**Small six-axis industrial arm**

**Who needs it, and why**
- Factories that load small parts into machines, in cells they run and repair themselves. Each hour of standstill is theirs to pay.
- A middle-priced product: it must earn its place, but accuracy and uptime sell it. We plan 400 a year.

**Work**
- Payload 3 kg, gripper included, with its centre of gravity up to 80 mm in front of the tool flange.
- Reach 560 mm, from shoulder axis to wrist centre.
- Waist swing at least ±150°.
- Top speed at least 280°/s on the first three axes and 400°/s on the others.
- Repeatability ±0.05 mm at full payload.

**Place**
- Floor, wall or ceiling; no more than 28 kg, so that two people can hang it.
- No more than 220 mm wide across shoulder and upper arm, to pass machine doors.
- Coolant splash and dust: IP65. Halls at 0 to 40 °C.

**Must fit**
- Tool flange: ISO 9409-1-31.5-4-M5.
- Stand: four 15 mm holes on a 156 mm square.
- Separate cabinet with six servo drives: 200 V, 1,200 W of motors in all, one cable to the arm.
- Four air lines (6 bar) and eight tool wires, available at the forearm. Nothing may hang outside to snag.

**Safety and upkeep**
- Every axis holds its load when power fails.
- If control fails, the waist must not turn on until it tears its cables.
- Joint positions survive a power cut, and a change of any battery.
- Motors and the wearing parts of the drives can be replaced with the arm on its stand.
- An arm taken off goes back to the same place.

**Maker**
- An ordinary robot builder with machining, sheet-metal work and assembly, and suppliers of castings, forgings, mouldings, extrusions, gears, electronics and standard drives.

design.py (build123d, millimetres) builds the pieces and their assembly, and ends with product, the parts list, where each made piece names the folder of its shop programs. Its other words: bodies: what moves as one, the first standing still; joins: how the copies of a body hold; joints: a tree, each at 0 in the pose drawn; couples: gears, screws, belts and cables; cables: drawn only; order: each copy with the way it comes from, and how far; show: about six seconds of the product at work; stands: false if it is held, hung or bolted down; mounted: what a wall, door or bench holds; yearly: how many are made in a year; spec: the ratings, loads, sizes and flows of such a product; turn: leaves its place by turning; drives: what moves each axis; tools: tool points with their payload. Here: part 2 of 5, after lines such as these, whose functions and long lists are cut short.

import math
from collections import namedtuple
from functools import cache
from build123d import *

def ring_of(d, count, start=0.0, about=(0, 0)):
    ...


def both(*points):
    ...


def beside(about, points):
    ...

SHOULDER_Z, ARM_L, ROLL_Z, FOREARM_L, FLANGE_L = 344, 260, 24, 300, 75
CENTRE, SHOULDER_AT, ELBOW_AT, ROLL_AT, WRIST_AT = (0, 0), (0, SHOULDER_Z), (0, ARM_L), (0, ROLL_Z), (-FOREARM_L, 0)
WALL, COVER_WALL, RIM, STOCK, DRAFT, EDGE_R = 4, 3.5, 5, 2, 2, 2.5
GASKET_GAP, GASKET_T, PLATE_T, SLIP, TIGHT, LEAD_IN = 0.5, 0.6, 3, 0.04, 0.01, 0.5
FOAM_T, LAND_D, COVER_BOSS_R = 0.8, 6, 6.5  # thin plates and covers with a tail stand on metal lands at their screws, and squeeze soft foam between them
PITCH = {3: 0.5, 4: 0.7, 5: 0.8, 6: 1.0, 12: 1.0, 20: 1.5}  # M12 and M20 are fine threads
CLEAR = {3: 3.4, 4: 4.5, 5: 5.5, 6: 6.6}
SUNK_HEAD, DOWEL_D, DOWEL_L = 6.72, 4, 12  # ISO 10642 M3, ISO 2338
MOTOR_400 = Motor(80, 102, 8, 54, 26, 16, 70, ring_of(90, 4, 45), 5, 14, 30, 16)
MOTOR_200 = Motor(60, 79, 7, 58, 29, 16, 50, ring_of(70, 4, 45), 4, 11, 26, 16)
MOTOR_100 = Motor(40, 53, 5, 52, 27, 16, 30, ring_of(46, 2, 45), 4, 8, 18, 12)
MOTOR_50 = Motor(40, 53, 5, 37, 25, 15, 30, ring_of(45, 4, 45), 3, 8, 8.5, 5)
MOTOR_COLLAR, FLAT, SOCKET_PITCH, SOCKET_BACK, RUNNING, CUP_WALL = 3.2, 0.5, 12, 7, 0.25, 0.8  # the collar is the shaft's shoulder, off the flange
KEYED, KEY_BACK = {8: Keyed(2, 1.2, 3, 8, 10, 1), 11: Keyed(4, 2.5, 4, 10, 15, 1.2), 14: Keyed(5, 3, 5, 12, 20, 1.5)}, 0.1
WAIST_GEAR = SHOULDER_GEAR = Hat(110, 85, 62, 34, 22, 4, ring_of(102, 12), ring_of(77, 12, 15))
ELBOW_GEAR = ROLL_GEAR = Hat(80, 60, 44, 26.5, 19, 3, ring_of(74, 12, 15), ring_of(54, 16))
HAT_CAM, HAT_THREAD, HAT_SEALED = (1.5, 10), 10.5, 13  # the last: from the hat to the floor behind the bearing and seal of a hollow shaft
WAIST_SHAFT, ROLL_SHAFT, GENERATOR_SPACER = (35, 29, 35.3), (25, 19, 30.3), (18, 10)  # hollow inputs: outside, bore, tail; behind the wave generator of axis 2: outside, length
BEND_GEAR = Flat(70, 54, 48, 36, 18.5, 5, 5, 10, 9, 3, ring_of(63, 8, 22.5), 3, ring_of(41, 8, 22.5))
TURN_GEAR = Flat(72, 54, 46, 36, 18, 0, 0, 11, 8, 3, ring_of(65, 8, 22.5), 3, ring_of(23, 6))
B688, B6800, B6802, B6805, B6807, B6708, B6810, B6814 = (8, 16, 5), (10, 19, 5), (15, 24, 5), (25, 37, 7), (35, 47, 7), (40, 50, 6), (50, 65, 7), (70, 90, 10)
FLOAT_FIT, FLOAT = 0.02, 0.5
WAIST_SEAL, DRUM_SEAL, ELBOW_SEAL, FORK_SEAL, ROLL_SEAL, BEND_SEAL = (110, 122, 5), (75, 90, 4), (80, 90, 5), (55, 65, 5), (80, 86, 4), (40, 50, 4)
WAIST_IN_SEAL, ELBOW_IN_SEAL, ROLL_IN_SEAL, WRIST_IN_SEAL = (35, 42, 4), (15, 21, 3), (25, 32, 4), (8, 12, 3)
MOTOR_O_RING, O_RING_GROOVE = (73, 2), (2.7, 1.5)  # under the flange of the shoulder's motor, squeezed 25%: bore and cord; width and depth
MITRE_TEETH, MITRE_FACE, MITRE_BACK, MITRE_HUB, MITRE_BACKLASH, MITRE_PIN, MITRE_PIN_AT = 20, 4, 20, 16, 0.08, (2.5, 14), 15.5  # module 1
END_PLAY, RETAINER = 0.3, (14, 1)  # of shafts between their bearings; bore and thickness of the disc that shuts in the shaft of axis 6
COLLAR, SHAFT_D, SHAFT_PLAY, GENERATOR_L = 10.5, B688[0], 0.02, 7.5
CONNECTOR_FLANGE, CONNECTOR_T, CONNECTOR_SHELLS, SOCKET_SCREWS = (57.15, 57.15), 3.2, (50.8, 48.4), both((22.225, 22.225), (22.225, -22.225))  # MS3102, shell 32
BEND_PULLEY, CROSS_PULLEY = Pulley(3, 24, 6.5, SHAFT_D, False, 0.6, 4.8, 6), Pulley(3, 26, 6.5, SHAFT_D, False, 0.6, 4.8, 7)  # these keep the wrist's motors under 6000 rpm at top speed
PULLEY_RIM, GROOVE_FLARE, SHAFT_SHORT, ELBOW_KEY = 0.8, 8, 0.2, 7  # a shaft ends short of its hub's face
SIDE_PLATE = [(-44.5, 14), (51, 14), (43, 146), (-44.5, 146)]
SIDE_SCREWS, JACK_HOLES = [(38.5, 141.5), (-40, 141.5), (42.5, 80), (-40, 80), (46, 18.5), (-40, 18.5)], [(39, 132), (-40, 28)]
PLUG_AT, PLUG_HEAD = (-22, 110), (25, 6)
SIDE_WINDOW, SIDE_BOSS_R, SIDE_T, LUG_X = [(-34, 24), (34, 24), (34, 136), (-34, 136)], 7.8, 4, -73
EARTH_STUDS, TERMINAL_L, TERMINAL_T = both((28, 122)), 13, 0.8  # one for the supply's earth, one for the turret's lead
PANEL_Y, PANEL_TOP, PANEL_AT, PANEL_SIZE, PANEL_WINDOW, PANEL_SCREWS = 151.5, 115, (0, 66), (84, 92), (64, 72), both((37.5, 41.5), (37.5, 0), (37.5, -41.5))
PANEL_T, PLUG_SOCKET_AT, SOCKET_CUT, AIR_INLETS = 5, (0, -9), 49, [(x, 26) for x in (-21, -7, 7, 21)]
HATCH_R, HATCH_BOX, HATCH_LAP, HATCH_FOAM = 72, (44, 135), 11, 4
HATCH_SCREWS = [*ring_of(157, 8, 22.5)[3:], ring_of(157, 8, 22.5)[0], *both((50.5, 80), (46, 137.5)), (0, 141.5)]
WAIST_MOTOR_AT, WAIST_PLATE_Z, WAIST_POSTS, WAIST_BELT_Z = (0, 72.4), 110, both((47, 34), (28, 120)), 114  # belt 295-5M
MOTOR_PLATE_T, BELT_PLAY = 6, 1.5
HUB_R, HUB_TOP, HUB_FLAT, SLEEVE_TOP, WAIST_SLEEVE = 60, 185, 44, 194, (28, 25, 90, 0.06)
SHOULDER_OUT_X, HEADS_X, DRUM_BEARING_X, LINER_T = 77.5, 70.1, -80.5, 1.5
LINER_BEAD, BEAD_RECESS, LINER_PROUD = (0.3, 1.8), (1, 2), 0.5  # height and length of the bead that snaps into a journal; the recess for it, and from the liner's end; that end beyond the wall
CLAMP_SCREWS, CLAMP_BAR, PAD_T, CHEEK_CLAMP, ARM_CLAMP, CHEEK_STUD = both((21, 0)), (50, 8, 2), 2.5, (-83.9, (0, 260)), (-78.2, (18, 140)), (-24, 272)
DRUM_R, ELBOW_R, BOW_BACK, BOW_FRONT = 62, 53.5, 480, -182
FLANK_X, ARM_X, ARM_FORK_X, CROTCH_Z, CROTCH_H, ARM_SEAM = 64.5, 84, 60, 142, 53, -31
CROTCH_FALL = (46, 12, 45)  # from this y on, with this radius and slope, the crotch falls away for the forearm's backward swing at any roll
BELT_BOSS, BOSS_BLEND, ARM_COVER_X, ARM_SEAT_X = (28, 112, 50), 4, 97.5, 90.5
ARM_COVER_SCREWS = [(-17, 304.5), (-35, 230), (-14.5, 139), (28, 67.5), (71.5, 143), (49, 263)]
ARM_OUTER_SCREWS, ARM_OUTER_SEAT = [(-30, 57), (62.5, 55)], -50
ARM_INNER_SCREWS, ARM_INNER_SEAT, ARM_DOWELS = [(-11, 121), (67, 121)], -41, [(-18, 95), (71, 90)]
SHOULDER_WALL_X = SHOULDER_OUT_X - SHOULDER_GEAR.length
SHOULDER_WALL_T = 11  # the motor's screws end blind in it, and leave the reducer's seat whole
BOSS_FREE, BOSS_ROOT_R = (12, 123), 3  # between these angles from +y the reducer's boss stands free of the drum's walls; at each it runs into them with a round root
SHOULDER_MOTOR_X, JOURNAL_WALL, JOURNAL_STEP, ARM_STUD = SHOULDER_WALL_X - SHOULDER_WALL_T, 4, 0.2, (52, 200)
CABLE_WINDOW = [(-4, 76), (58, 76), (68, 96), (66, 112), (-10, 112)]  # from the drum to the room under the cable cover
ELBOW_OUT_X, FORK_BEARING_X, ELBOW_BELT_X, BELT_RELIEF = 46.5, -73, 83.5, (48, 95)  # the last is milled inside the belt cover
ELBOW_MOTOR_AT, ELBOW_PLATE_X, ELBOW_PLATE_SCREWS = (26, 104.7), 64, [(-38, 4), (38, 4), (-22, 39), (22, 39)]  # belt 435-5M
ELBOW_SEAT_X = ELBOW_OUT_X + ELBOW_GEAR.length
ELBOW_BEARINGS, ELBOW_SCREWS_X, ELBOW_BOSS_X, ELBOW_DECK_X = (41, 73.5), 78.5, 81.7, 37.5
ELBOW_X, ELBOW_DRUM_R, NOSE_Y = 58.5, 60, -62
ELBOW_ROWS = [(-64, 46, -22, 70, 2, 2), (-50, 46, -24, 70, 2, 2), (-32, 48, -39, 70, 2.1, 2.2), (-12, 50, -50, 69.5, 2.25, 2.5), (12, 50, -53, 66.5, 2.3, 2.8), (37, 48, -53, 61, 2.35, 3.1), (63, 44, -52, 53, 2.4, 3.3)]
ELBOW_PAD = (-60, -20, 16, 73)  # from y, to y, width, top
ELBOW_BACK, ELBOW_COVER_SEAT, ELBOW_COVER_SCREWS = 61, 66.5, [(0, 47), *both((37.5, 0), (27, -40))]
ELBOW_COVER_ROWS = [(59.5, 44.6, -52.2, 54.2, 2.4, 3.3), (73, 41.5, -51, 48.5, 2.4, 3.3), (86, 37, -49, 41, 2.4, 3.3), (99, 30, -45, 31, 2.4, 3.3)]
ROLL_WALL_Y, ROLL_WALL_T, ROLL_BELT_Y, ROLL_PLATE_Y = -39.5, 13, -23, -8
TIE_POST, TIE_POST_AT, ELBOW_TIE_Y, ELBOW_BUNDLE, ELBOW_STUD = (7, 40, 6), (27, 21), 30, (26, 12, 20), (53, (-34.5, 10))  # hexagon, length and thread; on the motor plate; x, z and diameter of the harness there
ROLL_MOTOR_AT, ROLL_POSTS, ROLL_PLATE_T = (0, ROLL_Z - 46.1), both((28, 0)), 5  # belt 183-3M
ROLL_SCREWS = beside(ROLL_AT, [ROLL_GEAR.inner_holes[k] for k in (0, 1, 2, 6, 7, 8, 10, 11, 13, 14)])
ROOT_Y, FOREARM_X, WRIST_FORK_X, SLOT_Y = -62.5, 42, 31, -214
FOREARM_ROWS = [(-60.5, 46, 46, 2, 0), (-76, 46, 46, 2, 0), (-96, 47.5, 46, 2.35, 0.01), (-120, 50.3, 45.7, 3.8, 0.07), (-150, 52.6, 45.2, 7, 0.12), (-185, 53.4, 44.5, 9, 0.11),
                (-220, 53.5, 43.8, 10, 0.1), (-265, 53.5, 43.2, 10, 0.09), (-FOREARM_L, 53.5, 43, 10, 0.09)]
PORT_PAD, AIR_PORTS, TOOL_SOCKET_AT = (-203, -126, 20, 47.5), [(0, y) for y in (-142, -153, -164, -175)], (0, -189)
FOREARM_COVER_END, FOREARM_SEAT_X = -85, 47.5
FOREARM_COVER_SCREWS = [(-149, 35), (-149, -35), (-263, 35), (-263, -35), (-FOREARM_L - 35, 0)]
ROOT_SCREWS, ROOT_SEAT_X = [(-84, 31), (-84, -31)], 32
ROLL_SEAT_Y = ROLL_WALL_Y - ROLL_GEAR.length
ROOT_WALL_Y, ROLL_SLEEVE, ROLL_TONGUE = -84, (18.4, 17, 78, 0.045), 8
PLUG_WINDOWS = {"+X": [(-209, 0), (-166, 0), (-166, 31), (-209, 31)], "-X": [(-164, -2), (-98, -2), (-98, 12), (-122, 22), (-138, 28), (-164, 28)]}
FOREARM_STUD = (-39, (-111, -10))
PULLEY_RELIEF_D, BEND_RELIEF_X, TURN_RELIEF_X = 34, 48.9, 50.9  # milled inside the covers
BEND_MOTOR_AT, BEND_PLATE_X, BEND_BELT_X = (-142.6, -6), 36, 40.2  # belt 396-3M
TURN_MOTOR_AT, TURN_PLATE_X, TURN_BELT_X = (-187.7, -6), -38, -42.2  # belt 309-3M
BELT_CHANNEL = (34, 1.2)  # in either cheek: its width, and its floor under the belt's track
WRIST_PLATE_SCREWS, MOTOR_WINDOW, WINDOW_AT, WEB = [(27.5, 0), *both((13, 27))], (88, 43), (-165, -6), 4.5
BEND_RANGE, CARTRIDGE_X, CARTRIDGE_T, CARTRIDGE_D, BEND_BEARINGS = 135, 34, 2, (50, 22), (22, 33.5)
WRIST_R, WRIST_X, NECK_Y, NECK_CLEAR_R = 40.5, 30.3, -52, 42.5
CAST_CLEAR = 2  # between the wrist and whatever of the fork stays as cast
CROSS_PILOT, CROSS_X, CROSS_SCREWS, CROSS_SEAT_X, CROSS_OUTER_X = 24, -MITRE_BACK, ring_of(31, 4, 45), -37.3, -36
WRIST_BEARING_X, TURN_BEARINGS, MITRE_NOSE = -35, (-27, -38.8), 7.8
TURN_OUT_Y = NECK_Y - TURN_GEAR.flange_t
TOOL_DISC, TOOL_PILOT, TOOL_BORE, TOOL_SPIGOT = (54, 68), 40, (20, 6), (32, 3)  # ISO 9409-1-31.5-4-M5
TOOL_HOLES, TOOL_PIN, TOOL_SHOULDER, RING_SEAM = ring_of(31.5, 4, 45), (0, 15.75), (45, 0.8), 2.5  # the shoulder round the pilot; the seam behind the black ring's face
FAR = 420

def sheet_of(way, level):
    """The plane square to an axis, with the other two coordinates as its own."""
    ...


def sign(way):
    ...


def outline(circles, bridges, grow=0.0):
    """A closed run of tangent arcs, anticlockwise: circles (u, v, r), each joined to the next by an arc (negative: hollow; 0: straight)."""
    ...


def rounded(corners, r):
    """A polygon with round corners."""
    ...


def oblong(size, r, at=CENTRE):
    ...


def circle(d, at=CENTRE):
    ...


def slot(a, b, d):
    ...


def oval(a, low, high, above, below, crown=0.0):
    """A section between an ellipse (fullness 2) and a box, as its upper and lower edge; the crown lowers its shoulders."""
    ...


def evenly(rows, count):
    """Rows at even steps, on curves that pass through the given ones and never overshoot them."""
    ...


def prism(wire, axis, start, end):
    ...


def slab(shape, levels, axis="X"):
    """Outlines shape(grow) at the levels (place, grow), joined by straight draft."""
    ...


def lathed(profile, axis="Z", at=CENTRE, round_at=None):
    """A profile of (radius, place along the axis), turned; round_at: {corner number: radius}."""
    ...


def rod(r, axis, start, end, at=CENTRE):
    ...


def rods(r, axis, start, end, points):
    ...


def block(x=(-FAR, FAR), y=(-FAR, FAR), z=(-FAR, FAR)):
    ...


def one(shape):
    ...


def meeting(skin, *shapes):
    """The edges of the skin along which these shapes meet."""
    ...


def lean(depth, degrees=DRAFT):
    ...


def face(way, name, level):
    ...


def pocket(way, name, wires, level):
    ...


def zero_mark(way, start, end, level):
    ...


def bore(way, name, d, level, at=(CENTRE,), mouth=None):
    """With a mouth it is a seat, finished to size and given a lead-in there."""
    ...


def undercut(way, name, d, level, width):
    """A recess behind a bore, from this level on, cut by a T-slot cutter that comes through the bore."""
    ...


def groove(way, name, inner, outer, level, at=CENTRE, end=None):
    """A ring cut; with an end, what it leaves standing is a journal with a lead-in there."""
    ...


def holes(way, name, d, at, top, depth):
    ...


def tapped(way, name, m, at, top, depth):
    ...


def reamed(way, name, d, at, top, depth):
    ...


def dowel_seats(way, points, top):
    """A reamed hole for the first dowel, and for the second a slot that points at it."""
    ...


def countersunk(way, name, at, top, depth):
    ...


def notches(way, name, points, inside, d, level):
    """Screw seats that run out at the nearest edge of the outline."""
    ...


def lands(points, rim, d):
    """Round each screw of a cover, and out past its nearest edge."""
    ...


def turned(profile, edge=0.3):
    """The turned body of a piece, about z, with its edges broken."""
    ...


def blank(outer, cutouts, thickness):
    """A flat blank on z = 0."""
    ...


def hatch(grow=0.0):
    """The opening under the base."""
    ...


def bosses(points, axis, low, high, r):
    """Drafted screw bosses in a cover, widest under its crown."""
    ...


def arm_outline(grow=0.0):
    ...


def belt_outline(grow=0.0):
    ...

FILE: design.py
def belt_plan(inset):
    return (Face(belt_outline(-inset)) - [Face(circle(10, p)) for p in ARM_COVER_SCREWS]).face()


def arm_fork(grow=0.0):
    a, z, (y, r, slope) = ARM_FORK_X + grow, CROTCH_Z + CROTCH_H, CROTCH_FALL
    crotch = Edge.make_ellipse(a, CROTCH_H + grow, Plane((0, z, 0)), 180, 360)
    section = Face(Wire([crotch, *Wire.make_polygon([(a, z), (a, 400), (-a, 400), (-a, z)], close=False).edges()]))
    with BuildLine(Plane.YZ) as path:
        bend = JernArc((y, z), (1, 0), r - grow, -slope)
        Line((-90, z), (y, z))
        Line(bend @ 1, bend @ 1 + (bend % 1) * 60)
    return Solid.sweep(sheet_of("Y", -90) * section, path.wire(), mode=Vector(0, 1, 0))


def arm_flank(way):
    """What lies outside the drum's flank, below the belt boss."""
    y, z, r = BELT_BOSS
    x, r = FLANK_X, r + 1.2
    boss = lathed([(0, x - 1), (r + 6, x - 1), (r + 6, x), (r, x), (r - lean(32), x + 32), (0, x + 32)], "X", (y, z), round_at={3: BOSS_BLEND})
    cutter = block((x, x + 30), (-90, 110), (-90, z + 8)) - boss
    return cutter if way > 0 else cutter.mirror(Plane.YZ)


@cache
def arm_skin():
    x = ARM_X + STOCK
    hull = slab(arm_outline, [(-x, -lean(STOCK)), (0, lean(ARM_X)), (x, -lean(STOCK))])
    body = one(hull - arm_flank(1) - arm_flank(-1))
    body = body.fillet(EDGE_R, [e for e in meeting(body, hull) if all(abs(abs((e @ t).X) - FLANK_X) < 0.001 for t in (0.25, 0.75))])
    skin = one(body - arm_fork())
    return skin.fillet(EDGE_R, meeting(skin, hull, arm_fork()))


@cache
def arm_hollow():
    """The room in the drum and under the fork, through both castings."""
    x = FLANK_X - WALL
    room = slab(arm_outline, [(-x, lean(ARM_X - x) - WALL), (0, lean(ARM_X) - WALL), (x, lean(ARM_X - x) - WALL)]) & block(z=(-FAR, 166))
    return one(room - arm_fork(WALL))


@cache
def arm_outer():
    return one((arm_skin() & block((ARM_SEAM - STOCK, FAR))) + rod(DRUM_R - 2, "X", FLANK_X - 1, FLANK_X + STOCK))


@cache
def arm_room():
    gear, plate = SHOULDER_GEAR, beside(ELBOW_MOTOR_AT, ELBOW_PLATE_SCREWS)
    with BuildPart() as room:
        add(arm_hollow() & block((ARM_SEAM - STOCK - 0.3, FAR)))
        free = prism(Wire.make_polygon([CENTRE, *(ring_of(FAR, 1, angle)[0] for angle in BOSS_FREE)]), "X", -FAR, FAR)
        add(rod(DRUM_R + 2 * WALL, "X", SHOULDER_MOTOR_X - STOCK, FAR) - free + rod(gear.outer / 2 + WALL, "X", SHOULDER_MOTOR_X - STOCK, FAR), mode=Mode.SUBTRACT)
        fillet([e for e in meeting(room.part, free) if abs((e % 0.5).X) > 0.5], BOSS_ROOT_R)
        add(rods(5.5, "X", ARM_SEAM - 5, ARM_SEAM + 11, ARM_DOWELS) + rods(5.5, "X", ELBOW_PLATE_X - 11, FAR, plate), mode=Mode.SUBTRACT)
        add([prism(slot((y, z), (y + math.copysign(14, y), z), 12), "X", ARM_SEAM - 5, ARM_SEAM + 16) for y, z in ARM_INNER_SCREWS + ARM_OUTER_SCREWS], mode=Mode.SUBTRACT)
        boss = [(0, 0), (ELBOW_SEAL[1] / 2 + WALL, 0), (ELBOW_SEAL[1] / 2 + WALL, ELBOW_SEAT_X - 3), (45, ELBOW_SEAT_X + 0.5), (35, ELBOW_SEAT_X + 1), (33, ELBOW_BOSS_X + 1.5), (0, ELBOW_BOSS_X + 1.5)]
        floor = block((0, ELBOW_PLATE_X + STOCK), z=(0, 152)) + lathed(boss, "X", ELBOW_AT)
        add(prism(belt_plan(RIM), "X", FLANK_X, ARM_X + STOCK + 1) - floor)
        add(prism(oblong((56, 56), 12, ELBOW_MOTOR_AT), "X", FLANK_X - WALL - 1, ARM_X))
        steps = ((ELBOW_GEAR.outer, ELBOW_SEAT_X - 4 - STOCK), (ELBOW_GEAR.inner, ELBOW_SEAT_X - STOCK), (ELBOW_IN_SEAL[1], ARM_X))
        add([rod(d / 2 - STOCK, "X", ARM_FORK_X - 1, top, ELBOW_AT) for d, top in steps])
        add(rod(gear.outer / 2 - STOCK, "X", SHOULDER_WALL_X + STOCK, FLANK_X + STOCK + 1))
        add(rod(MOTOR_400.pilot / 2 - STOCK, "X", 0, FLANK_X))
    return one(room.part)


def elbow_plate_plan(grow=0.0):
    """Motor plate of axis 3, about the motor's shaft."""
    return outline([(-25, -25, 4.5), (25, -25, 4.5), (38, 4, 4.5), (22, 39, 5.5), (-22, 39, 5.5), (-38, 4, 4.5)], [0] * 6, grow)


def make_upper_arm():
    gear, motor, out, sealed = SHOULDER_GEAR, MOTOR_400, ELBOW_GEAR, ELBOW_BEARINGS[1] + B6802[2]
    with BuildPart() as arm:
        add(arm_outer())
        add(arm_room(), mode=Mode.SUBTRACT)
        face("-X", "seam", ARM_SEAM)
        bore("-X", "motor seat", gear.outer, SHOULDER_MOTOR_X)
        groove("-X", "O-ring groove", MOTOR_O_RING[0] - 0.2, MOTOR_O_RING[0] - 0.2 + 2 * O_RING_GROOVE[0], SHOULDER_MOTOR_X + O_RING_GROOVE[1])
        tapped("-X", "motor screws", motor.screw, motor.holes, SHOULDER_MOTOR_X, 7.2)
        bore("-X", "room for the elbow's output ring", out.outer + 2, ELBOW_SEAT_X - 3.8, [ELBOW_AT])
        bore("-X", "elbow seal seat", ELBOW_SEAL[1], ARM_FORK_X + ELBOW_SEAL[2] + 0.3, [ELBOW_AT], mouth=ARM_FORK_X)
        bore("-X", "elbow reducer pilot", out.inner, ELBOW_SEAT_X, [ELBOW_AT], mouth=ELBOW_SEAT_X - 3.8)
        bore("-X", "input bearing seat", B6802[1] + FLOAT_FIT, sealed, [ELBOW_AT], mouth=ELBOW_SEAT_X)
        bore("-X", "input seal seat", ELBOW_IN_SEAL[1], ELBOW_BOSS_X + STOCK, [ELBOW_AT], mouth=sealed)
        tapped("-X", "side screws", 5, ARM_OUTER_SCREWS + ARM_INNER_SCREWS, ARM_SEAM, 12.5)
        reamed("-X", "dowels", DOWEL_D, ARM_DOWELS, ARM_SEAM, DOWEL_L / 2)
        face("+X", "cover seat", ARM_X)
        bore("+X", "drum face", 2 * DRUM_R - 3.6, FLANK_X + 0.2)
        bore("+X", "reducer seat", gear.outer, SHOULDER_WALL_X, mouth=FLANK_X + 0.2)
        bore("+X", "motor pilot", motor.pilot, SHOULDER_MOTOR_X - 1, mouth=SHOULDER_WALL_X)
        tapped("+X", "reducer screws", gear.screw, gear.outer_holes, SHOULDER_WALL_X, SHOULDER_WALL_T + 1.5)
        pocket("+X", "motor plate seat", [Pos(*ELBOW_MOTOR_AT) * elbow_plate_plan(BELT_PLAY)], ELBOW_PLATE_X)
        pocket("+X", "motor window", [oblong((MOTOR_200.frame + 3, MOTOR_200.frame + 3), 9, ELBOW_MOTOR_AT)], FLANK_X - WALL - 8)
        tapped("+X", "motor plate screws", 4, beside(ELBOW_MOTOR_AT, ELBOW_PLATE_SCREWS), ELBOW_PLATE_X, 7.5)
        bore("+X", "elbow boss", 72, ELBOW_BOSS_X, [ELBOW_AT])
        groove("+X", "elbow screw seats", 44, 62, ELBOW_SCREWS_X, ELBOW_AT)
        holes("+X", "elbow reducer screws", CLEAR[out.screw], beside(ELBOW_AT, out.inner_holes), ELBOW_SCREWS_X, ELBOW_SCREWS_X - ELBOW_SEAT_X + 1)
        tapped("+X", "cover screws", 4, ARM_COVER_SCREWS, ARM_X, 7)
        zero_mark("-Y", (FLANK_X - 6, 0), (FLANK_X - 2, 0), -DRUM_R - 0.2)
        zero_mark("-Y", (ARM_FORK_X + 2, ARM_L), (ARM_FORK_X + 8, ARM_L), -ELBOW_R + 0.2)
    return one(arm.part)


@cache
def arm_side_outer():
    journal = lathed([(0, 1 - FLANK_X), (B6814[0] / 2 + STOCK + 0.5, 1 - FLANK_X), (B6814[0] / 2 + STOCK, DRUM_BEARING_X - STOCK), (0, DRUM_BEARING_X - STOCK)], "X")
    return one((arm_skin() & block((-FAR, ARM_SEAM + STOCK))) + journal)

@cache
def arm_side_room():
    post_x, clamp = ARM_CLAMP
    with BuildPart() as room:
        add(arm_hollow() & block((-FAR, ARM_SEAM + STOCK + 0.3)))
        add(rods(10, "X", -FAR, ARM_SEAM + 5, ARM_OUTER_SCREWS) + rods(5.5, "X", ARM_SEAM - 12, ARM_SEAM + 5, ARM_DOWELS), mode=Mode.SUBTRACT)
        add([prism(slot((y, z), (y + math.copysign(14, y), z), 12), "X", ARM_INNER_SEAT - STOCK, ARM_SEAM + 5) for y, z in ARM_INNER_SCREWS], mode=Mode.SUBTRACT)
        inside = rods(4.5, "X", 0, post_x - STOCK, [*beside(clamp, CLAMP_SCREWS), ARM_STUD]) + [rod(B6810[1] / 2 + WALL + 0.5, "X", 0, FORK_BEARING_X - 3, ELBOW_AT)]
        add(prism(belt_plan(RIM), "X", -FLANK_X, -ARM_X - STOCK - 1) - inside)
        add(prism(rounded(CABLE_WINDOW, 8), "X", WALL + 2 - FLANK_X, -FLANK_X - 1))
        add(rod(B6810[1] / 2 - 5, "X", 1 - ARM_FORK_X, -ARM_X, ELBOW_AT))
        add(rod(B6814[0] / 2 - JOURNAL_WALL - STOCK, "X", ARM_SEAM, DRUM_BEARING_X - STOCK - 1))
    return one(room.part)


def make_arm_side():
    post_x, clamp = ARM_CLAMP
    with BuildPart() as piece:
        add(arm_side_outer())
        add(arm_side_room(), mode=Mode.SUBTRACT)
        face("+X", "seam", ARM_SEAM)
        bore("+X", "cable way", B6810[1] - 6, FORK_BEARING_X - 4, [ELBOW_AT])
        bore("+X", "bearing seat", B6810[1] + FLOAT_FIT, FORK_BEARING_X - FLOAT, [ELBOW_AT], mouth=-ARM_FORK_X)
        bore("+X", "recess for the liner's bead", B6814[0] - 2 * (JOURNAL_WALL - BEAD_RECESS[0]), WALL + LINER_PROUD - FLANK_X - BEAD_RECESS[1])
        holes("+X", "screw holes", CLEAR[5], ARM_OUTER_SCREWS + ARM_INNER_SCREWS, ARM_SEAM, ARM_SEAM - ARM_OUTER_SEAT + 1)
        dowel_seats("+X", ARM_DOWELS, ARM_SEAM)
        face("-X", "cover seat", -ARM_X)
        bore("-X", "journal end", B6814[0] + 10, DRUM_BEARING_X)
        groove("-X", "journal", B6814[0], B6814[0] + 26, -FLANK_X - JOURNAL_STEP, end=DRUM_BEARING_X)
        bore("-X", "cable bore", B6814[0] - 2 * JOURNAL_WALL, WALL + 1 - FLANK_X, mouth=DRUM_BEARING_X)
        pocket("-X", "front screw seat", [slot(*beside(ARM_OUTER_SCREWS[0], [CENTRE, (-12, 3)]), 13)], ARM_OUTER_SEAT)
        bore("-X", "rear screw seat", 11, ARM_OUTER_SEAT, ARM_OUTER_SCREWS[1:])
        bore("-X", "inner screw seats", 10, ARM_INNER_SEAT, ARM_INNER_SCREWS)
        bore("-X", "clamp posts", 10, post_x, beside(clamp, CLAMP_SCREWS))
        tapped("-X", "clamp screws", 3, beside(clamp, CLAMP_SCREWS), post_x, 8)
        bore("-X", "earth post", 10, post_x, [ARM_STUD])
        tapped("-X", "earth stud", 4, [ARM_STUD], post_x, 8.5)
        tapped("-X", "cover screws", 4, ARM_COVER_SCREWS, -ARM_X, 7)
    return one(piece.part)


@cache
def arm_cover_body(way, wall=0.0):
    """The long cover, or with a wall the room inside it."""
    s, low, top, inset = sign(way), ARM_X + GASKET_GAP - STOCK - bool(wall), ARM_COVER_X - wall, RIM * bool(wall)
    shell = slab(belt_outline, [(s * low, 0.2 - inset), (s * top, -1.2 - inset)])
    return shell.fillet(8 - inset, shell.edges().group_by(Axis.X)[::s][-1])


@cache
def arm_cover_room(way):
    return one(arm_cover_body(way, COVER_WALL) - bosses(ARM_COVER_SCREWS, "X", sign(way) * (ARM_X - 4), sign(way) * ARM_COVER_X, 7.5))


def arm_cover(way, back, belted=False):
    s, seam = sign(way), ARM_X + GASKET_GAP
    with BuildPart() as cover:
        add(arm_cover_body(way))
        add(arm_cover_room(way), mode=Mode.SUBTRACT)
        face(back, "sealing face", s * seam)
        if belted:
            pocket(back, "room for the pulleys", [slot(ELBOW_MOTOR_AT, ELBOW_AT, BELT_RELIEF[0])], s * BELT_RELIEF[1])
        notches(way, "screw seats", ARM_COVER_SCREWS, belt_outline(), 10, s * ARM_SEAT_X)
        holes(way, "screw holes", CLEAR[4], ARM_COVER_SCREWS, s * ARM_SEAT_X, ARM_SEAT_X - seam + 1)
    return one(cover.part)


def make_arm_belt_cover():
    return arm_cover("+X", "-X", belted=True)


def make_arm_cable_cover():
    return arm_cover("-X", "+X")


# ======== Elbow housing ========
def elbow_body(rows, wall=0.0, count=11):
    return Solid.make_loft([sheet_of("Y", y) * oval(a - wall, low + wall, high - wall, above, below) for y, a, low, high, above, below in evenly(rows, count)])


def elbow_drum(wall=0.0):
    x, r = ELBOW_X - wall, ELBOW_DRUM_R - wall
    crown = Edge.make_spline([Vector(h, 0, -radius) for radius, h in [(r - 6, -x), (r - 3.4, 9 - x), (r - 1, -25), (r, 0), (r - 1, 25), (r - 3.4, x - 9), (r - 6, x)]])
    ends = Wire.make_polygon([crown @ 1, (x, 0, 0), (-x, 0, 0), crown @ 0], close=False)
    return Solid.revolve(Face(Wire([crown, *ends.edges()])), 360, Axis.X)


@cache
def elbow_outer():
    body, drum = elbow_body(ELBOW_ROWS), elbow_drum()
    skin = one(body + drum)
    skin = skin.fillet(8, meeting(skin, body, drum))
    front, back, width, top = ELBOW_PAD
    pad = prism(Wire.make_polygon([(-width / 2, top - 0.3), (0, top), (width / 2, top - 0.3), (width / 2, top - 9), (-width / 2, top - 9)]), "Y", front, back)
    journal = lathed([(0, 1 - ELBOW_X), (B6810[0] / 2 + STOCK + 0.5, 1 - ELBOW_X), (B6810[0] / 2 + STOCK, FORK_BEARING_X - STOCK), (0, FORK_BEARING_X - STOCK)], "X")
    return one(skin + pad + journal)


@cache
def elbow_room():
    gear, inner, (stud_y, stud) = ROLL_GEAR, ROLL_WALL_Y + ROLL_WALL_T + STOCK, ELBOW_STUD
    with BuildPart() as room:
        add(elbow_body([*ELBOW_ROWS[:-1], (ELBOW_ROWS[-1][0] + 0.3, *ELBOW_ROWS[-1][1:])], WALL))
        add(elbow_drum(WALL))
        add(rod(gear.outer / 2 + 5.5, "Y", -FAR, inner, ROLL_AT) + block(y=(-FAR, -46)), mode=Mode.SUBTRACT)
        ring = ELBOW_GEAR.outer / 2
        add(lathed([(0, ELBOW_DECK_X), (ring + 1, ELBOW_DECK_X), (ring + WALL + 0.5, ELBOW_OUT_X - 2), (ring + WALL + 0.5, FAR), (0, FAR)], "X"), mode=Mode.SUBTRACT)
        add(prism(outline([(*stud, 4.5), (stud[0] - 10, stud[1], 4.5), (stud[0] - 10, 1, 3), (stud[0] - 3, 1, 3)], [0, 0, 0, 0]), "Y", stud_y - 12, stud_y + STOCK), mode=Mode.SUBTRACT)
        add([prism(slot((x, z), (x * 1.3, z - 4), 10), "Y", -47, ROLL_PLATE_Y + STOCK) for x, z in beside(ROLL_MOTOR_AT, ROLL_POSTS)], mode=Mode.SUBTRACT)
        add([prism(slot((x, z), (x * 1.3, z * 1.3), 9), "Y", ELBOW_BACK - 11, FAR) for x, z in ELBOW_COVER_SCREWS], mode=Mode.SUBTRACT)
        add(lathed([(0, NOSE_Y - STOCK - 1), (gear.outer / 2 - 1, NOSE_Y - STOCK - 1), (gear.outer / 2 - 1, ROLL_WALL_Y - 5.5), (gear.inner / 2 - STOCK, ROLL_WALL_Y - 5.5), (gear.inner / 2 - STOCK, ROLL_WALL_Y - STOCK),
                    (12, ROLL_WALL_Y - STOCK), (12, 0), (0, 0)], "Y", ROLL_AT))
        add(rod(B6810[0] / 2 - JOURNAL_WALL - STOCK, "X", -40, FORK_BEARING_X - STOCK - 1))
    return [one(room.part), rod(ELBOW_GEAR.outer / 2 - STOCK, "X", ELBOW_OUT_X + STOCK, ELBOW_X + 1)]


def make_elbow_housing():
    gear, out, inner, (stud_y, stud) = ROLL_GEAR, ELBOW_GEAR, ROLL_WALL_Y + ROLL_WALL_T, ELBOW_STUD
    with BuildPart() as housing:
        add(elbow_outer())
        add(elbow_room(), mode=Mode.SUBTRACT)
        face("-Y", "nose", NOSE_Y)
        bore("-Y", "room for the output ring", gear.outer + 2, ROLL_WALL_Y - 3.5, [ROLL_AT])
        bore("-Y", "seal seat", ROLL_SEAL[1], NOSE_Y + ROLL_SEAL[2] + 0.5, [ROLL_AT], mouth=NOSE_Y)
        bore("-Y", "shaft hole", ROLL_SHAFT[0] + 3, inner + 3, [ROLL_AT])
        bore("-Y", "reducer pilot", gear.inner, ROLL_WALL_Y, [ROLL_AT], mouth=ROLL_WALL_Y - 3.5)
        bore("-Y", "bearing seat", B6805[1] + FLOAT_FIT, ROLL_WALL_Y + 7.5, [ROLL_AT], mouth=ROLL_WALL_Y)
        bore("-Y", "input seal seat", ROLL_IN_SEAL[1], ROLL_WALL_Y + 7.7 + ROLL_IN_SEAL[2], [ROLL_AT], mouth=ROLL_WALL_Y + 7.5)
        holes("-Y", "reducer screws", CLEAR[3], ROLL_SCREWS, ROLL_WALL_Y, ROLL_WALL_T + 3)
        zero_mark("-Y", (ELBOW_X - 3, 0), (ELBOW_X + 1, 0), 6.4 - ELBOW_DRUM_R)
        face("+Y", "cover seat", ELBOW_BACK)
        pocket("+Y", "screw seats", [rounded(beside(ROLL_AT, [(-20, -38), (20, -38), (32.5, -4), (32.5, 10), (24.5, 17.5), (-24.5, 17.5), (-32.5, 10), (-32.5, -4)]), 10.2), *(slot((x, ROLL_Z), (x, ROLL_Z + 13.4), 20.4) for x in (15.3, -15.3))], inner)
        bore("+Y", "room for the motor's pulley", 36, inner, [ROLL_MOTOR_AT])
        bore("+Y", "earth post", 10, stud_y, [stud])
        tapped("+Y", "earth stud", 4, [stud], stud_y, 8.5)
        pocket("+Y", "motor plate posts", [slot((x * 0.8, z), (x * 0.95, z), 20) for x, z in beside(ROLL_MOTOR_AT, ROLL_POSTS)], ROLL_PLATE_Y)
        tapped("+Y", "motor plate screws", 4, beside(ROLL_MOTOR_AT, ROLL_POSTS), ROLL_PLATE_Y, 8.5)
        tapped("+Y", "cover screws", 3, ELBOW_COVER_SCREWS, ELBOW_BACK, 7.5)
        bore("+X", "output pilot", out.outer, ELBOW_OUT_X, mouth=ELBOW_X)
        bore("+X", "input bearing seat", B6800[1] + FLOAT_FIT, ELBOW_BEARINGS[0], mouth=ELBOW_OUT_X)
        bore("+X", "bearing relief", B6800[1] - 4, ELBOW_BEARINGS[0] - 0.7)
        tapped("+X", "output screws", out.screw, out.outer_holes, ELBOW_OUT_X, 7)
        zero_mark("+X", (NOSE_Y - 1, ROLL_Z), (NOSE_Y + 4, ROLL_Z), ELBOW_ROWS[0][1] - 0.6)
        face("-X", "journal end", FORK_BEARING_X)
        groove("-X", "journal", B6810[0], B6810[0] + 26, -ELBOW_X - JOURNAL_STEP, end=FORK_BEARING_X)
        bore("-X", "cable bore", B6810[0] - 2 * JOURNAL_WALL, WALL + 1 - ELBOW_X, mouth=FORK_BEARING_X)
        undercut("-X", "recess for the liner's bead", B6810[0] - 2 * (JOURNAL_WALL - BEAD_RECESS[0]), WALL + LINER_PROUD - ELBOW_X - BEAD_RECESS[1], 4)
    return one(housing.part)


@cache
def elbow_cover_body(wall=0.0):
    """The rear cover, or with a wall the room inside it."""
    first, *middle, last = ELBOW_COVER_ROWS
    shell = elbow_body([(first[0] - bool(wall), *first[1:]), *middle, (last[0] - wall, *last[1:])], wall and WALL, 5)
    return shell.fillet(8 - wall, shell.edges().group_by(Axis.Y)[-1])


@cache
def elbow_cover_room():
    return one(elbow_cover_body(COVER_WALL) - bosses(ELBOW_COVER_SCREWS, "Y", ELBOW_BACK - 4, 105, 5))


def make_elbow_cover():
    seam = ELBOW_BACK + GASKET_GAP
    with BuildPart() as cover:
        add(elbow_cover_body())
        add(elbow_cover_room(), mode=Mode.SUBTRACT)
        face("-Y", "sealing face", seam)
        pocket("+Y", "screw seats", [slot((x, z), (x * 1.3, z * 1.3), 8) for x, z in ELBOW_COVER_SCREWS], ELBOW_COVER_SEAT)
        holes("-Y", "screw holes", CLEAR[3], ELBOW_COVER_SCREWS, seam, ELBOW_COVER_SEAT - seam + 1)
    return one(cover.part)


# ======== Forearm ========
def forearm_loft(wall=0.0):
    wires = [sheet_of("Y", y) * oval(a - wall, wall - b, b - wall, n, n, crown) for y, a, b, n, crown in evenly(FOREARM_ROWS, 20)]
    return Solid.make_loft(wires), wires[-1].edges().sort_by(Axis.Z)[-1]


@cache
def forearm_hull(wall=0.0):
    body, upper = forearm_loft(wall)
    return one(body + Solid.revolve(Face(Wire([upper, Edge.make_line(upper @ 1, upper @ 0)])), 180, Axis((0, -FOREARM_L, 0), (1, 0, 0))))


def forearm_cover_plan(grow=0.0):
    """What trims the cover at its rear end."""
    return outline([(*WRIST_AT, 62), (FOREARM_COVER_END - 30, 0, 30)], [190, 190], grow)


def forearm_rim(grow=0.0):
    """The outline of the cover's sealing face."""
    return outline([(*WRIST_AT, 39.5), (-150, -5.5, 34), (FOREARM_COVER_END - 25, 0, 24.5), (-150, 5.5, 34)], [0, 90, 90, 0], grow)


def wrist_slot(grow=0.0):
    x = WRIST_FORK_X + grow
    return rounded([(-x, SLOT_Y + grow), (-x, -385), (x, -385), (x, SLOT_Y + grow)], 22 + grow)


@cache
def forearm_outer():
    front, back, width, top = PORT_PAD
    pad = prism(Wire.make_polygon([(-width / 2, top + 1.7), (0, top + 2), (width / 2, top + 1.7), (width / 2, top - 8), (-width / 2, top - 8)]), "Y", front, back)
    seats = [prism(forearm_cover_plan(-0.7), "X", way * (FOREARM_X + STOCK), way * 60) for way in (1, -1)]
    # The cheeks' noses stand back from the wrist's neck, and their edges are scooped where its ring passes at the ends of its range
    centre, nose, ring, far = Pos(0, -FOREARM_L, 0), NECK_CLEAR_R - CAST_CLEAR, TURN_GEAR.flange / 2 + CAST_CLEAR, TURN_OUT_Y - CAST_CLEAR

    def passing(half, start, angle):
        return centre * Rot(start, 0, 0) * Solid.revolve(Face(Wire.make_polygon(both((half, -nose)) + both((half, far))[::-1])), angle, Axis.X)

    scoops = [centre * Rot(way * (BEND_RANGE + 1), 0, 0) * rod(ring + 0.1, "Y", CAST_CLEAR - nose, far - 3) for way in (1, -1)]
    scoops += [passing(FOREARM_X + 3, -90, 180), *(passing(ring, start, BEND_RANGE - 90) for start in (90, -BEND_RANGE))]
    return one(forearm_hull() + pad - seats - prism(wrist_slot(-1.5), "Z", -60, 60) - scoops)


@cache
def forearm_room():
    with BuildPart() as room:
        add(forearm_loft(WALL)[0] & block((TURN_PLATE_X + WEB, BEND_PLATE_X - WEB), (SLOT_Y + WALL + 0.5, ROLL_SEAT_Y - 10)))
        add(rod(B6805[1] / 2 + WALL, "Y", ROOT_WALL_Y, 0), mode=Mode.SUBTRACT)
        add([rod(5.5, "X", way * 15, way * 60, p) for way in (1, -1) for p in ROOT_SCREWS], mode=Mode.SUBTRACT)
        add(block((-9, 9), PORT_PAD[:2], (PORT_PAD[3] - 9, 60)), mode=Mode.SUBTRACT)
        add(prism(oblong((MOTOR_WINDOW[0] - 6, MOTOR_WINDOW[1] - 6), 6, WINDOW_AT), "X", -FOREARM_X - STOCK - 1, FOREARM_X + STOCK + 1))
    light = (Face(oblong((58, 22), 8, (-251, 0))) - Face(circle(66, WRIST_AT))).face()
    eye = rod(B6708[1] / 2 - 2 * STOCK, "X", STOCK + 1 - WRIST_FORK_X, -FOREARM_X - STOCK - 1, WRIST_AT)
    return [one(room.part), eye, *[prism(light, "X", way * (WRIST_FORK_X + WALL + 0.5), way * (FOREARM_X + STOCK + 1)) for way in (1, -1)]]


def wrist_plate_plan(way, grow=0.0):
    """Motor plate of axes 5 and 6, about the motor's shaft; its single ear points that way along y."""
    circles = [(-16, -16, 4.5), (16, -16, 4.5), (27.5, 0, 4.5), (14, 27, 4.5), (-16, 27, 4.5)]
    return outline([(way * u, v, r) for u, v, r in circles[::way]], [0] * 5, grow)


def make_forearm():
    gear, (stud_x, stud), channel = ROLL_GEAR, FOREARM_STUD, TURN_BELT_X + BELT_CHANNEL[1]
    with BuildPart() as arm:
        add(forearm_outer())
        add(forearm_room(), mode=Mode.SUBTRACT)
        face("+Y", "root", ROOT_Y)
        bore("+Y", "reducer pilot", gear.outer, ROLL_SEAT_Y, mouth=ROOT_Y)
        bore("+Y", "bearing seat", B6805[1] + FLOAT_FIT, ROLL_SEAT_Y - 8 - END_PLAY, mouth=ROLL_SEAT_Y)
        bore("+Y", "input seal seat", ROLL_IN_SEAL[1], ROLL_SEAT_Y - HAT_SEALED, mouth=ROLL_SEAT_Y - 8 - END_PLAY)
        bore("+Y", "sleeve seat", ROLL_SLEEVE[0], ROOT_WALL_Y - 1, mouth=ROLL_SEAT_Y - HAT_SEALED)
        tapped("+Y", "reducer screws", 3, gear.outer_holes, ROLL_SEAT_Y, 7)
        for way, motor, seat in (("+X", BEND_MOTOR_AT, BEND_PLATE_X), ("-X", TURN_MOTOR_AT, TURN_PLATE_X)):
            s = sign(way)
            pocket(way, "cover seat", [forearm_cover_plan(0.3)], s * FOREARM_X)
            pocket(way, "motor plate seat", [Pos(*motor) * wrist_plate_plan(s, BELT_PLAY)], seat)
            pocket(way, "motor window", [oblong(MOTOR_WINDOW, 4, WINDOW_AT)], seat - s * (WEB + 1))
            pocket(way, "plug window", [rounded(PLUG_WINDOWS[way], 4.2)], seat - s * (WEB + 1))
            bore(way, "root screw seats", 6.5, s * ROOT_SEAT_X, ROOT_SCREWS)
            tapped(way, "motor plate screws", 3, beside(motor, [(s * u, v) for u, v in WRIST_PLATE_SCREWS]), seat, 6)
            tapped(way, "cover screws", 3, FOREARM_COVER_SCREWS, s * FOREARM_X, 5.5)
            tapped(way, "root screws", 3, ROOT_SCREWS, s * ROOT_SEAT_X, 9)
        pocket("+X", "belt channel", [slot(BEND_MOTOR_AT, WRIST_AT, BELT_CHANNEL[0])], BEND_BELT_X - BELT_CHANNEL[1])
        bore("+X", "cartridge recess", CARTRIDGE_D[0] + 1, CARTRIDGE_X, [WRIST_AT])
        bore("+X", "pilot hole", CARTRIDGE_D[1] - 1, WRIST_FORK_X - 2.5, [WRIST_AT])
        holes("+X", "output screws", CLEAR[3], beside(WRIST_AT, BEND_GEAR.out_holes), CARTRIDGE_X, CARTRIDGE_X - WRIST_FORK_X + 2.5)
        zero_mark("+X", (ROOT_Y + 1, 0), (ROOT_Y - 4, 0), FOREARM_ROWS[0][1] - 0.6)
        pocket("-X", "earth pad", [slot(stud, (stud[0], stud[1] + TERMINAL_L), 9)], stud_x)
        tapped("-X", "earth stud", 4, [stud], stud_x, 7.5)
        pocket("-X", "belt channel", [slot(TURN_MOTOR_AT, WRIST_AT, BELT_CHANNEL[0])], channel)
        bore("-X", "bearing mouth", B6708[1] + 2, channel, [WRIST_AT])
        bore("-X", "bearing seat", B6708[1] - TIGHT, 2.5 - WRIST_FORK_X, [WRIST_AT], mouth=channel)
        bore("-X", "cartridge pilot", CARTRIDGE_D[1], CARTRIDGE_X + 1, [WRIST_AT], mouth=WRIST_FORK_X)
        pocket("+Z", "port pad", [oblong((40, 100), 10, (0, -165))], PORT_PAD[3])
        pocket("+Z", "fork", [wrist_slot()], -45)
        zero_mark("+Z", (WRIST_FORK_X - 1, -FOREARM_L), (WRIST_FORK_X + 4, -FOREARM_L), 40.2)
        tapped("+Z", "air ports", 5, AIR_PORTS, PORT_PAD[3], 11)
        tapped("+Z", "tool socket", 12, [TOOL_SOCKET_AT], PORT_PAD[3], 11.5)
    return one(arm.part)


@cache
def forearm_cover_body():
    return one(forearm_hull() & slab(forearm_cover_plan, [(FOREARM_X + GASKET_GAP - STOCK, 0), (60, -0.7)]))


@cache
def forearm_cover_room():
    low = FOREARM_X + GASKET_GAP - STOCK - 1
    room = forearm_hull(COVER_WALL) & slab(forearm_rim, [(low, 0.7 - RIM), (60, -RIM - 0.5)])
    return one(one(room) - bosses(FOREARM_COVER_SCREWS, "X", low - 1, 55, COVER_BOSS_R))


def make_forearm_cover():
    """It serves on both sides, so it has room for the pulleys of both."""
    seam, (y, z) = FOREARM_X + GASKET_GAP, TURN_MOTOR_AT
    with BuildPart() as cover:
        add(forearm_cover_body())
        add(forearm_cover_room(), mode=Mode.SUBTRACT)
        face("-X", "lands", FOREARM_X)
        pocket("-X", "sealing face", [(Face(forearm_rim(22)) - lands(FOREARM_COVER_SCREWS, forearm_rim(), LAND_D)).face().outer_wire()], seam)
        bore("-X", "room for the bend motor's pulley", PULLEY_RELIEF_D - 1, BEND_RELIEF_X, [BEND_MOTOR_AT])
        pocket("-X", "room for the turn belt", [slot((y, -z), WRIST_AT, PULLEY_RELIEF_D)], TURN_RELIEF_X)
        notches("+X", "screw seats", FOREARM_COVER_SCREWS, forearm_rim(), 8, FOREARM_SEAT_X)
        holes("+X", "screw holes", CLEAR[3], FOREARM_COVER_SCREWS, FOREARM_SEAT_X, FOREARM_SEAT_X - FOREARM_X + 1)
    return one(cover.part)


# ======== Wrist body ========
@cache
def wrist_outer():
    x, r = WRIST_X + STOCK, TURN_GEAR.flange / 2 - 0.3
    drum = lathed([(0, -x), (WRIST_R - 0.6, -x), (WRIST_R + 0.5, 0), (WRIST_R - 0.6, x), (0, x)], "X")
    neck = lathed([(0, -15), (28, -15), (29.5, -36), (r, -NECK_CLEAR_R - 0.5), (r, NECK_Y - STOCK), (0, NECK_Y - STOCK)], "Y", round_at={2: 6})
    return one(drum + neck)


@cache
def wrist_room():
    """The gear chamber."""
    x, seat, r = WRIST_X + STOCK + 1, WRIST_FORK_X - BEND_GEAR.flange_at - BEND_GEAR.flange_t, WRIST_R - WALL - 0.5
    chamber = lathed([(0, -x), (9, -x), (9, CROSS_X - 1), (20, CROSS_X - 1), (24, WALL - WRIST_X), (r, WALL - WRIST_X), (r, seat - 10), (25, seat - 10), (25, seat + STOCK), (33, seat + STOCK), (33, x), (0, x)], "X", round_at={5: 3, 6: 3})
    floor, wide = TURN_OUT_Y + TURN_GEAR.length - STOCK + RETAINER[1], TURN_GEAR.body / 2 - STOCK
    neck = lathed([(0, -20), (5, -20), (5, floor), (wide, floor), (wide, NECK_Y - STOCK - 1), (0, NECK_Y - STOCK - 1)], "Y")
    return one(chamber - rod(12.5, "Y", TURN_BEARINGS[0] + 3, -FAR) + neck)


def make_wrist_body():
    gear, out = BEND_GEAR, TURN_GEAR
    seat, floor = WRIST_FORK_X - gear.flange_at - gear.flange_t, TURN_OUT_Y + out.length + RETAINER[1] + 0.1
    with BuildPart() as body:
        add(wrist_outer())
        add(wrist_room(), mode=Mode.SUBTRACT)
        bore("+X", "side", 2 * NECK_CLEAR_R, WRIST_X)
        bore("+X", "reducer seat", gear.flange + 0.6, seat)
        bore("+X", "reducer pilot", gear.body, WRIST_FORK_X - gear.length - 0.5, mouth=seat)
        bore("+X", "cartridge pilot", CROSS_PILOT, -WRIST_X - 1, mouth=CROSS_X - 1)
        tapped("+X", "reducer screws", 3, gear.holes, seat, 7)
        zero_mark("+X", (0, WRIST_R - 0.4), (0, WRIST_R + 2), WRIST_X - 4)
        bore("-X", "side", 2 * NECK_CLEAR_R, -WRIST_X)
        tapped("-X", "cartridge screws", 3, CROSS_SCREWS, -WRIST_X, 10.5)
        face("-Y", "neck", NECK_Y)
        bore("-Y", "reducer pilot", out.body, floor, mouth=NECK_Y)
        bore("-Y", "shaft hole", B688[1] - 3, TURN_BEARINGS[0] + 4)
        bore("-Y", "bearing seat", B688[1] - TIGHT, TURN_BEARINGS[0], mouth=floor)
        tapped("-Y", "reducer screws", 3, out.holes, NECK_Y, 6)
        zero_mark("-Y", (0, 0.2 - out.flange / 2), (0, -out.flange / 2 - 2), NECK_Y + 4)
    return one(body.part)


def cable_sleeve(outer, inner, length, tight, tongue=0):
    """Keeps the harness off a hollow input shaft; pressed in up to its collar at z = 0."""
    seat, collar, r, pressed, flare = 5, 0.7, outer / 2, (outer + tight) / 2, (outer - inner) / 4
    low, top = seat - length, seat + tongue
    front = [(r - 0.1, seat + 1), (r - 0.1, top)] if tongue else []
    with BuildPart() as sleeve:
        turned([(inner / 2 + flare, low), (r, low), (r, -collar), (r + 1.5, -collar), (r + 1.5, 0), (pressed, 0), (pressed, seat), *front, (inner / 2 + flare, top), (inner / 2, top - 3 * flare), (inner / 2, low + 3 * flare)], 0.2)
        if tongue:
            pocket("+Z", "open side of the tongue", [oblong((3 * outer, 2 * outer), 1, (0, outer - 3))], seat + 0.5)
    return sleeve.part


def make_waist_sleeve():
    return cable_sleeve(*WAIST_SLEEVE)


def make_roll_sleeve():
    return cable_sleeve(*ROLL_SLEEVE, ROLL_TONGUE)


def plain_ring(inner, outer, length):
    with BuildPart() as ring:
        turned([(inner / 2, 0), (outer / 2, 0), (outer / 2, length), (inner / 2, length)])
    return ring.part


def make_drum_track():
    """Hardened and ground for the seal's lip; pressed on the journal, where it is also the shoulder of the bearing's inner ring."""
    return plain_ring(B6814[0] - 0.06, DRUM_SEAL[0], -DRUM_BEARING_X - B6814[2] - FLANK_X - JOURNAL_STEP)


def make_fork_track():
    return plain_ring(B6810[0] - 0.05, FORK_SEAL[0], -FORK_BEARING_X - B6810[2] - ELBOW_X - JOURNAL_STEP)


def make_mitre_spacer():
    """Sets the gear of axis 6 at its mounting distance from the rear bearing."""
    return plain_ring(SHAFT_D + SLIP, COLLAR, -TURN_BEARINGS[0] - MITRE_BACK)


def make_generator_spacer():
    """Sets the wave generator of axis 2 at its depth from the shoulder of the motor's shaft."""
    return plain_ring(MOTOR_400.shaft + SLIP, *GENERATOR_SPACER)


def journal_liner(bearing, length):
    """Keeps the harness off a hollow journal's edges; pressed in up to its flange at z = 0, until its bead snaps into the recess at the far end and keeps it there, warm or cold."""
    seat, flange, edge = (bearing[0] - 2 * JOURNAL_WALL + 0.08) / 2, bearing[0] / 2 + 2, 0.8
    bore_r, (high, long) = bearing[0] / 2 - JOURNAL_WALL - LINER_T, LINER_BEAD
    bead = [(seat - 0.2, -length), (seat + high, long - 2 * high - length), (seat + high, long - length), (seat, long - length)]
    with BuildPart() as liner:
        turned([(bore_r + edge, -length), *bead, (seat, 0), (flange, 0), (flange, LINER_T), (bore_r + edge, LINER_T), (bore_r, LINER_T - edge), (bore_r, edge - length)])
    return liner.part

def make_shoulder_liner():
    return journal_liner(B6814, -DRUM_BEARING_X - FLANK_X + WALL + LINER_PROUD)


def make_elbow_liner():
    return journal_liner(B6810, -FORK_BEARING_X - ELBOW_X + WALL + LINER_PROUD)


def keyway(d, end, length):
    """Its outline on the side of a shaft, from the key's inner end out through the shaft's end."""
    wide = KEYED[d].key
    return slot((0, end - KEY_BACK - length + wide / 2), (0, end + wide), wide)


def stepped_shaft(start, steps, flat=None, keyed=False, pinned=False):
    """Steps (diameter, end) from the start on. flat: the end that takes a wave generator's D bore and screw, and from where to where; keyed: a pulley on its upper end; pinned: a mitre gear."""
    ends, seat = [start, *(end for _, end in steps)], KEYED[SHAFT_D]
    with BuildPart() as shaft:
        turned([(0, start), *((d / 2, z) for (d, end), before in zip(steps, ends) for z in (before, end)), (0, ends[-1])])
        if flat:
            way, low, high = flat
            pocket("+X", "flat", [Wire.make_polygon([(-12, low), (12, low), (12, high), (-12, high)])], SHAFT_D / 2 - FLAT)
            tapped(way, "wave generator screw", 3, [CENTRE], start if way == "-Z" else ends[-1], 7.5)
        if keyed:
            pocket("+X", "keyway", [keyway(SHAFT_D, ends[-1], MOTOR_50.key)], SHAFT_D / 2 - seat.depth)
            tapped("+Z", "pulley screw", seat.screw, [CENTRE], ends[-1], seat.screw_l)
        if pinned:
            reamed("+X", "cross pin", MITRE_PIN[0], [(0, MITRE_PIN_AT)], SHAFT_D / 2, SHAFT_D + 0.5)
    return shaft.part


def make_bend_shaft():
    start, pulley = BEND_BEARINGS[0] - 6, BEND_PULLEY
    steps = [(SHAFT_D, BEND_BEARINGS[1] + B688[2] + END_PLAY), (COLLAR, BEND_BELT_X - pulley.hub), (SHAFT_D - SHAFT_PLAY, BEND_BELT_X + pulley.face - SHAFT_SHORT)]
    return stepped_shaft(start, steps, ("-Z", start - 4, BEND_BEARINGS[0]), keyed=True)


def make_cross_shaft():
    pulley = CROSS_PULLEY
    steps = [(SHAFT_D, B688[2] - CROSS_OUTER_X), (COLLAR, -TURN_BELT_X - pulley.hub), (SHAFT_D - SHAFT_PLAY, pulley.face - SHAFT_SHORT - TURN_BELT_X)]
    return stepped_shaft(MITRE_NOSE, steps, keyed=True, pinned=True)


def make_turn_shaft():
    rear, front = (-y for y in TURN_BEARINGS)
    hub = front + B688[2]
    return stepped_shaft(MITRE_NOSE, [(SHAFT_D, rear + B688[2]), (COLLAR, front), (SHAFT_D, hub + 6)], ("+Z", hub, hub + 10), pinned=True)


def twin_seats(low, first, second, top):
    """The bore of a cartridge from its top down: two bearing seats, and the seal's seat between them."""
    seat, land = (B688[1] - TIGHT) / 2, WRIST_IN_SEAL[1] / 2
    return [(seat, top), (seat, second), (land, second), (land, first + B688[2]), (seat, first + B688[2]), (seat, low)]


def make_bend_cartridge():
    (flange, spigot), (low, outer), face_at = CARTRIDGE_D, BEND_BEARINGS, CARTRIDGE_X + CARTRIDGE_T
    pilot, top = (spigot - SLIP) / 2, outer + B688[2]
    with BuildPart() as cartridge:
        turned([(pilot, low), (pilot, CARTRIDGE_X), (flange / 2, CARTRIDGE_X), (flange / 2, face_at), (pilot + 2, face_at), (pilot + 2, top), *twin_seats(low, low, outer, top)])
        holes("+Z", "screw holes", CLEAR[3], BEND_GEAR.out_holes, face_at, CARTRIDGE_T + 1)
    return cartridge.part


def make_cross_cartridge():
    low, lip, pilot, journal = -CROSS_X, B6708[2] - WRIST_BEARING_X, (CROSS_PILOT - SLIP) / 2, B6708[0] / 2
    top, sunk = lip + 0.7, B688[2] - CROSS_OUTER_X
    with BuildPart() as cartridge:
        turned([(pilot, low), (pilot, WRIST_X), (journal, WRIST_X), (journal, lip), (journal + 1.5, lip), (journal + 1.5, top), (13.5, top), (13.5, sunk), *twin_seats(low, low, -CROSS_OUTER_X, sunk)])
        bore("+Z", "screw seats", 6, -CROSS_SEAT_X, CROSS_SCREWS)
        holes("+Z", "screw holes", CLEAR[3], CROSS_SCREWS, -CROSS_SEAT_X, 1 - CROSS_SEAT_X - WRIST_X)
    return cartridge.part


def make_tool_flange():
    """ISO 9409-1-31.5-4-M5."""
    seat, (disc, step), (spigot, deep), (shoulder, rise) = -TURN_OUT_Y, TOOL_DISC, TOOL_SPIGOT, TOOL_SHOULDER
    back, floor, hub = seat - deep, FLANGE_L - TOOL_BORE[1], TURN_GEAR.output / 2
    with BuildPart() as flange:
        turned([(0, back), ((spigot - SLIP) / 2, back), ((spigot - SLIP) / 2, seat), (hub, seat), (hub, seat + 0.5), (disc / 2, seat + 0.5), (disc / 2, step), (shoulder / 2, step), (shoulder / 2, step + rise),
                (TOOL_PILOT / 2, step + rise), (TOOL_PILOT / 2, FLANGE_L), (TOOL_BORE[0] / 2, FLANGE_L), (TOOL_BORE[0] / 2, floor), (0, floor)])
        tapped("+Z", "tool screws", 5, TOOL_HOLES, FLANGE_L, 8)
        reamed("+Z", "tool pin", 5, [TOOL_PIN], FLANGE_L, 6)
        zero_mark("+Z", (0, 2.5 - disc / 2), (0, -disc / 2 - 2), step - 0.6)
        tapped("-Z", "output screws", 3, TURN_GEAR.out_holes, back, 6)
    return flange.part


# ======== Flat pieces; the outer face of a closing plate is z = 0 ========
def motor_plate(plan, motor, screws, m, along, thickness, posts=()):
    """Its slots let the motor slide to tension the belt."""
    reach = Vector(along).normalized() * BELT_PLAY / 2
    with BuildPart() as plate:
        blank(plan, [circle(motor.pilot + 0.4), *(slot(tuple(Vector(p) - reach)[:2], tuple(Vector(p) + reach)[:2], CLEAR[m]) for p in screws)], thickness)
        tapped("+Z", "motor screws", motor.screw, [*motor.holes, *posts], thickness, thickness + 2 * PITCH[motor.screw])
    return plate.part


def make_waist_motor_plate():
    plan = rounded([(-53, -45.5), (53, -45.5), (53, -31.5), (42, -25.5), (42, 54.5), (-42, 54.5), (-42, -25.5), (-53, -31.5)], 5)
    return motor_plate(plan, MOTOR_400, beside((0, -WAIST_MOTOR_AT[1]), WAIST_POSTS), 5, (0, 1), MOTOR_PLATE_T)


def make_elbow_motor_plate():
    return motor_plate(elbow_plate_plan(), MOTOR_200, ELBOW_PLATE_SCREWS, 4, Vector(ELBOW_AT) - Vector(ELBOW_MOTOR_AT), MOTOR_PLATE_T)


def make_roll_motor_plate():
    plan = outline([(-16.5, -16.5, 4.5), (16.5, -16.5, 4.5), (*ROLL_POSTS[0], 5.5), (*TIE_POST_AT, 4.5), (-16.5, 16.5, 4.5), (*ROLL_POSTS[1], 5.5)], [0, 0, 0, -60, 0, 0])
    return motor_plate(plan, MOTOR_100, ROLL_POSTS, 4, (0, 1), ROLL_PLATE_T, [TIE_POST_AT])


def make_wrist_motor_plate():
    return motor_plate(wrist_plate_plan(1), MOTOR_50, WRIST_PLATE_SCREWS, 3, (1, 0), PLATE_T)


def side_lands(more=0.0):
    """They run out at the plate's upright edges."""
    return [Face(slot((y, z), (3 * y, z), LAND_D + more)) for y, z in SIDE_SCREWS]


def make_side_plate():
    with BuildPart() as plate:
        blank(rounded(SIDE_PLATE, 3), [], SIDE_T)
        pocket("+Z", "sealing face", [(Face(oblong((140, 180), 12, (0, 80))) - side_lands()).face().outer_wire()], SIDE_T - GASKET_GAP)
        countersunk("-Z", "screw holes", SIDE_SCREWS, 0, SIDE_T)
        tapped("-Z", "jacking holes", 3, JACK_HOLES, 0, SIDE_T + 1)
        tapped("-Z", "plug", 20, [PLUG_AT], 0, SIDE_T + 3)
    return plate.part


def make_bottom_plate():
    with BuildPart() as plate:
        blank(hatch(HATCH_LAP - 0.5), [], PLATE_T)
        countersunk("-Z", "screw holes", HATCH_SCREWS, 0, PLATE_T)
    return plate.part


def make_connector_panel():
    with BuildPart() as panel:
        blank(oblong(PANEL_SIZE, 4), [circle(SOCKET_CUT, PLUG_SOCKET_AT)], PANEL_T)
        countersunk("-Z", "screw holes", PANEL_SCREWS, 0, PANEL_T)
        tapped("-Z", "connector screws", 4, beside(PLUG_SOCKET_AT, SOCKET_SCREWS), 0, PANEL_T + 1.5)
        tapped("-Z", "air inlets", 5, AIR_INLETS, 0, PANEL_T + 2)
    return panel.part


def make_clamp_bar():
    with BuildPart() as bar:
        blank(oblong(CLAMP_BAR[:2], 3), [circle(CLEAR[3], p) for p in CLAMP_SCREWS], CLAMP_BAR[2])
    return bar.part
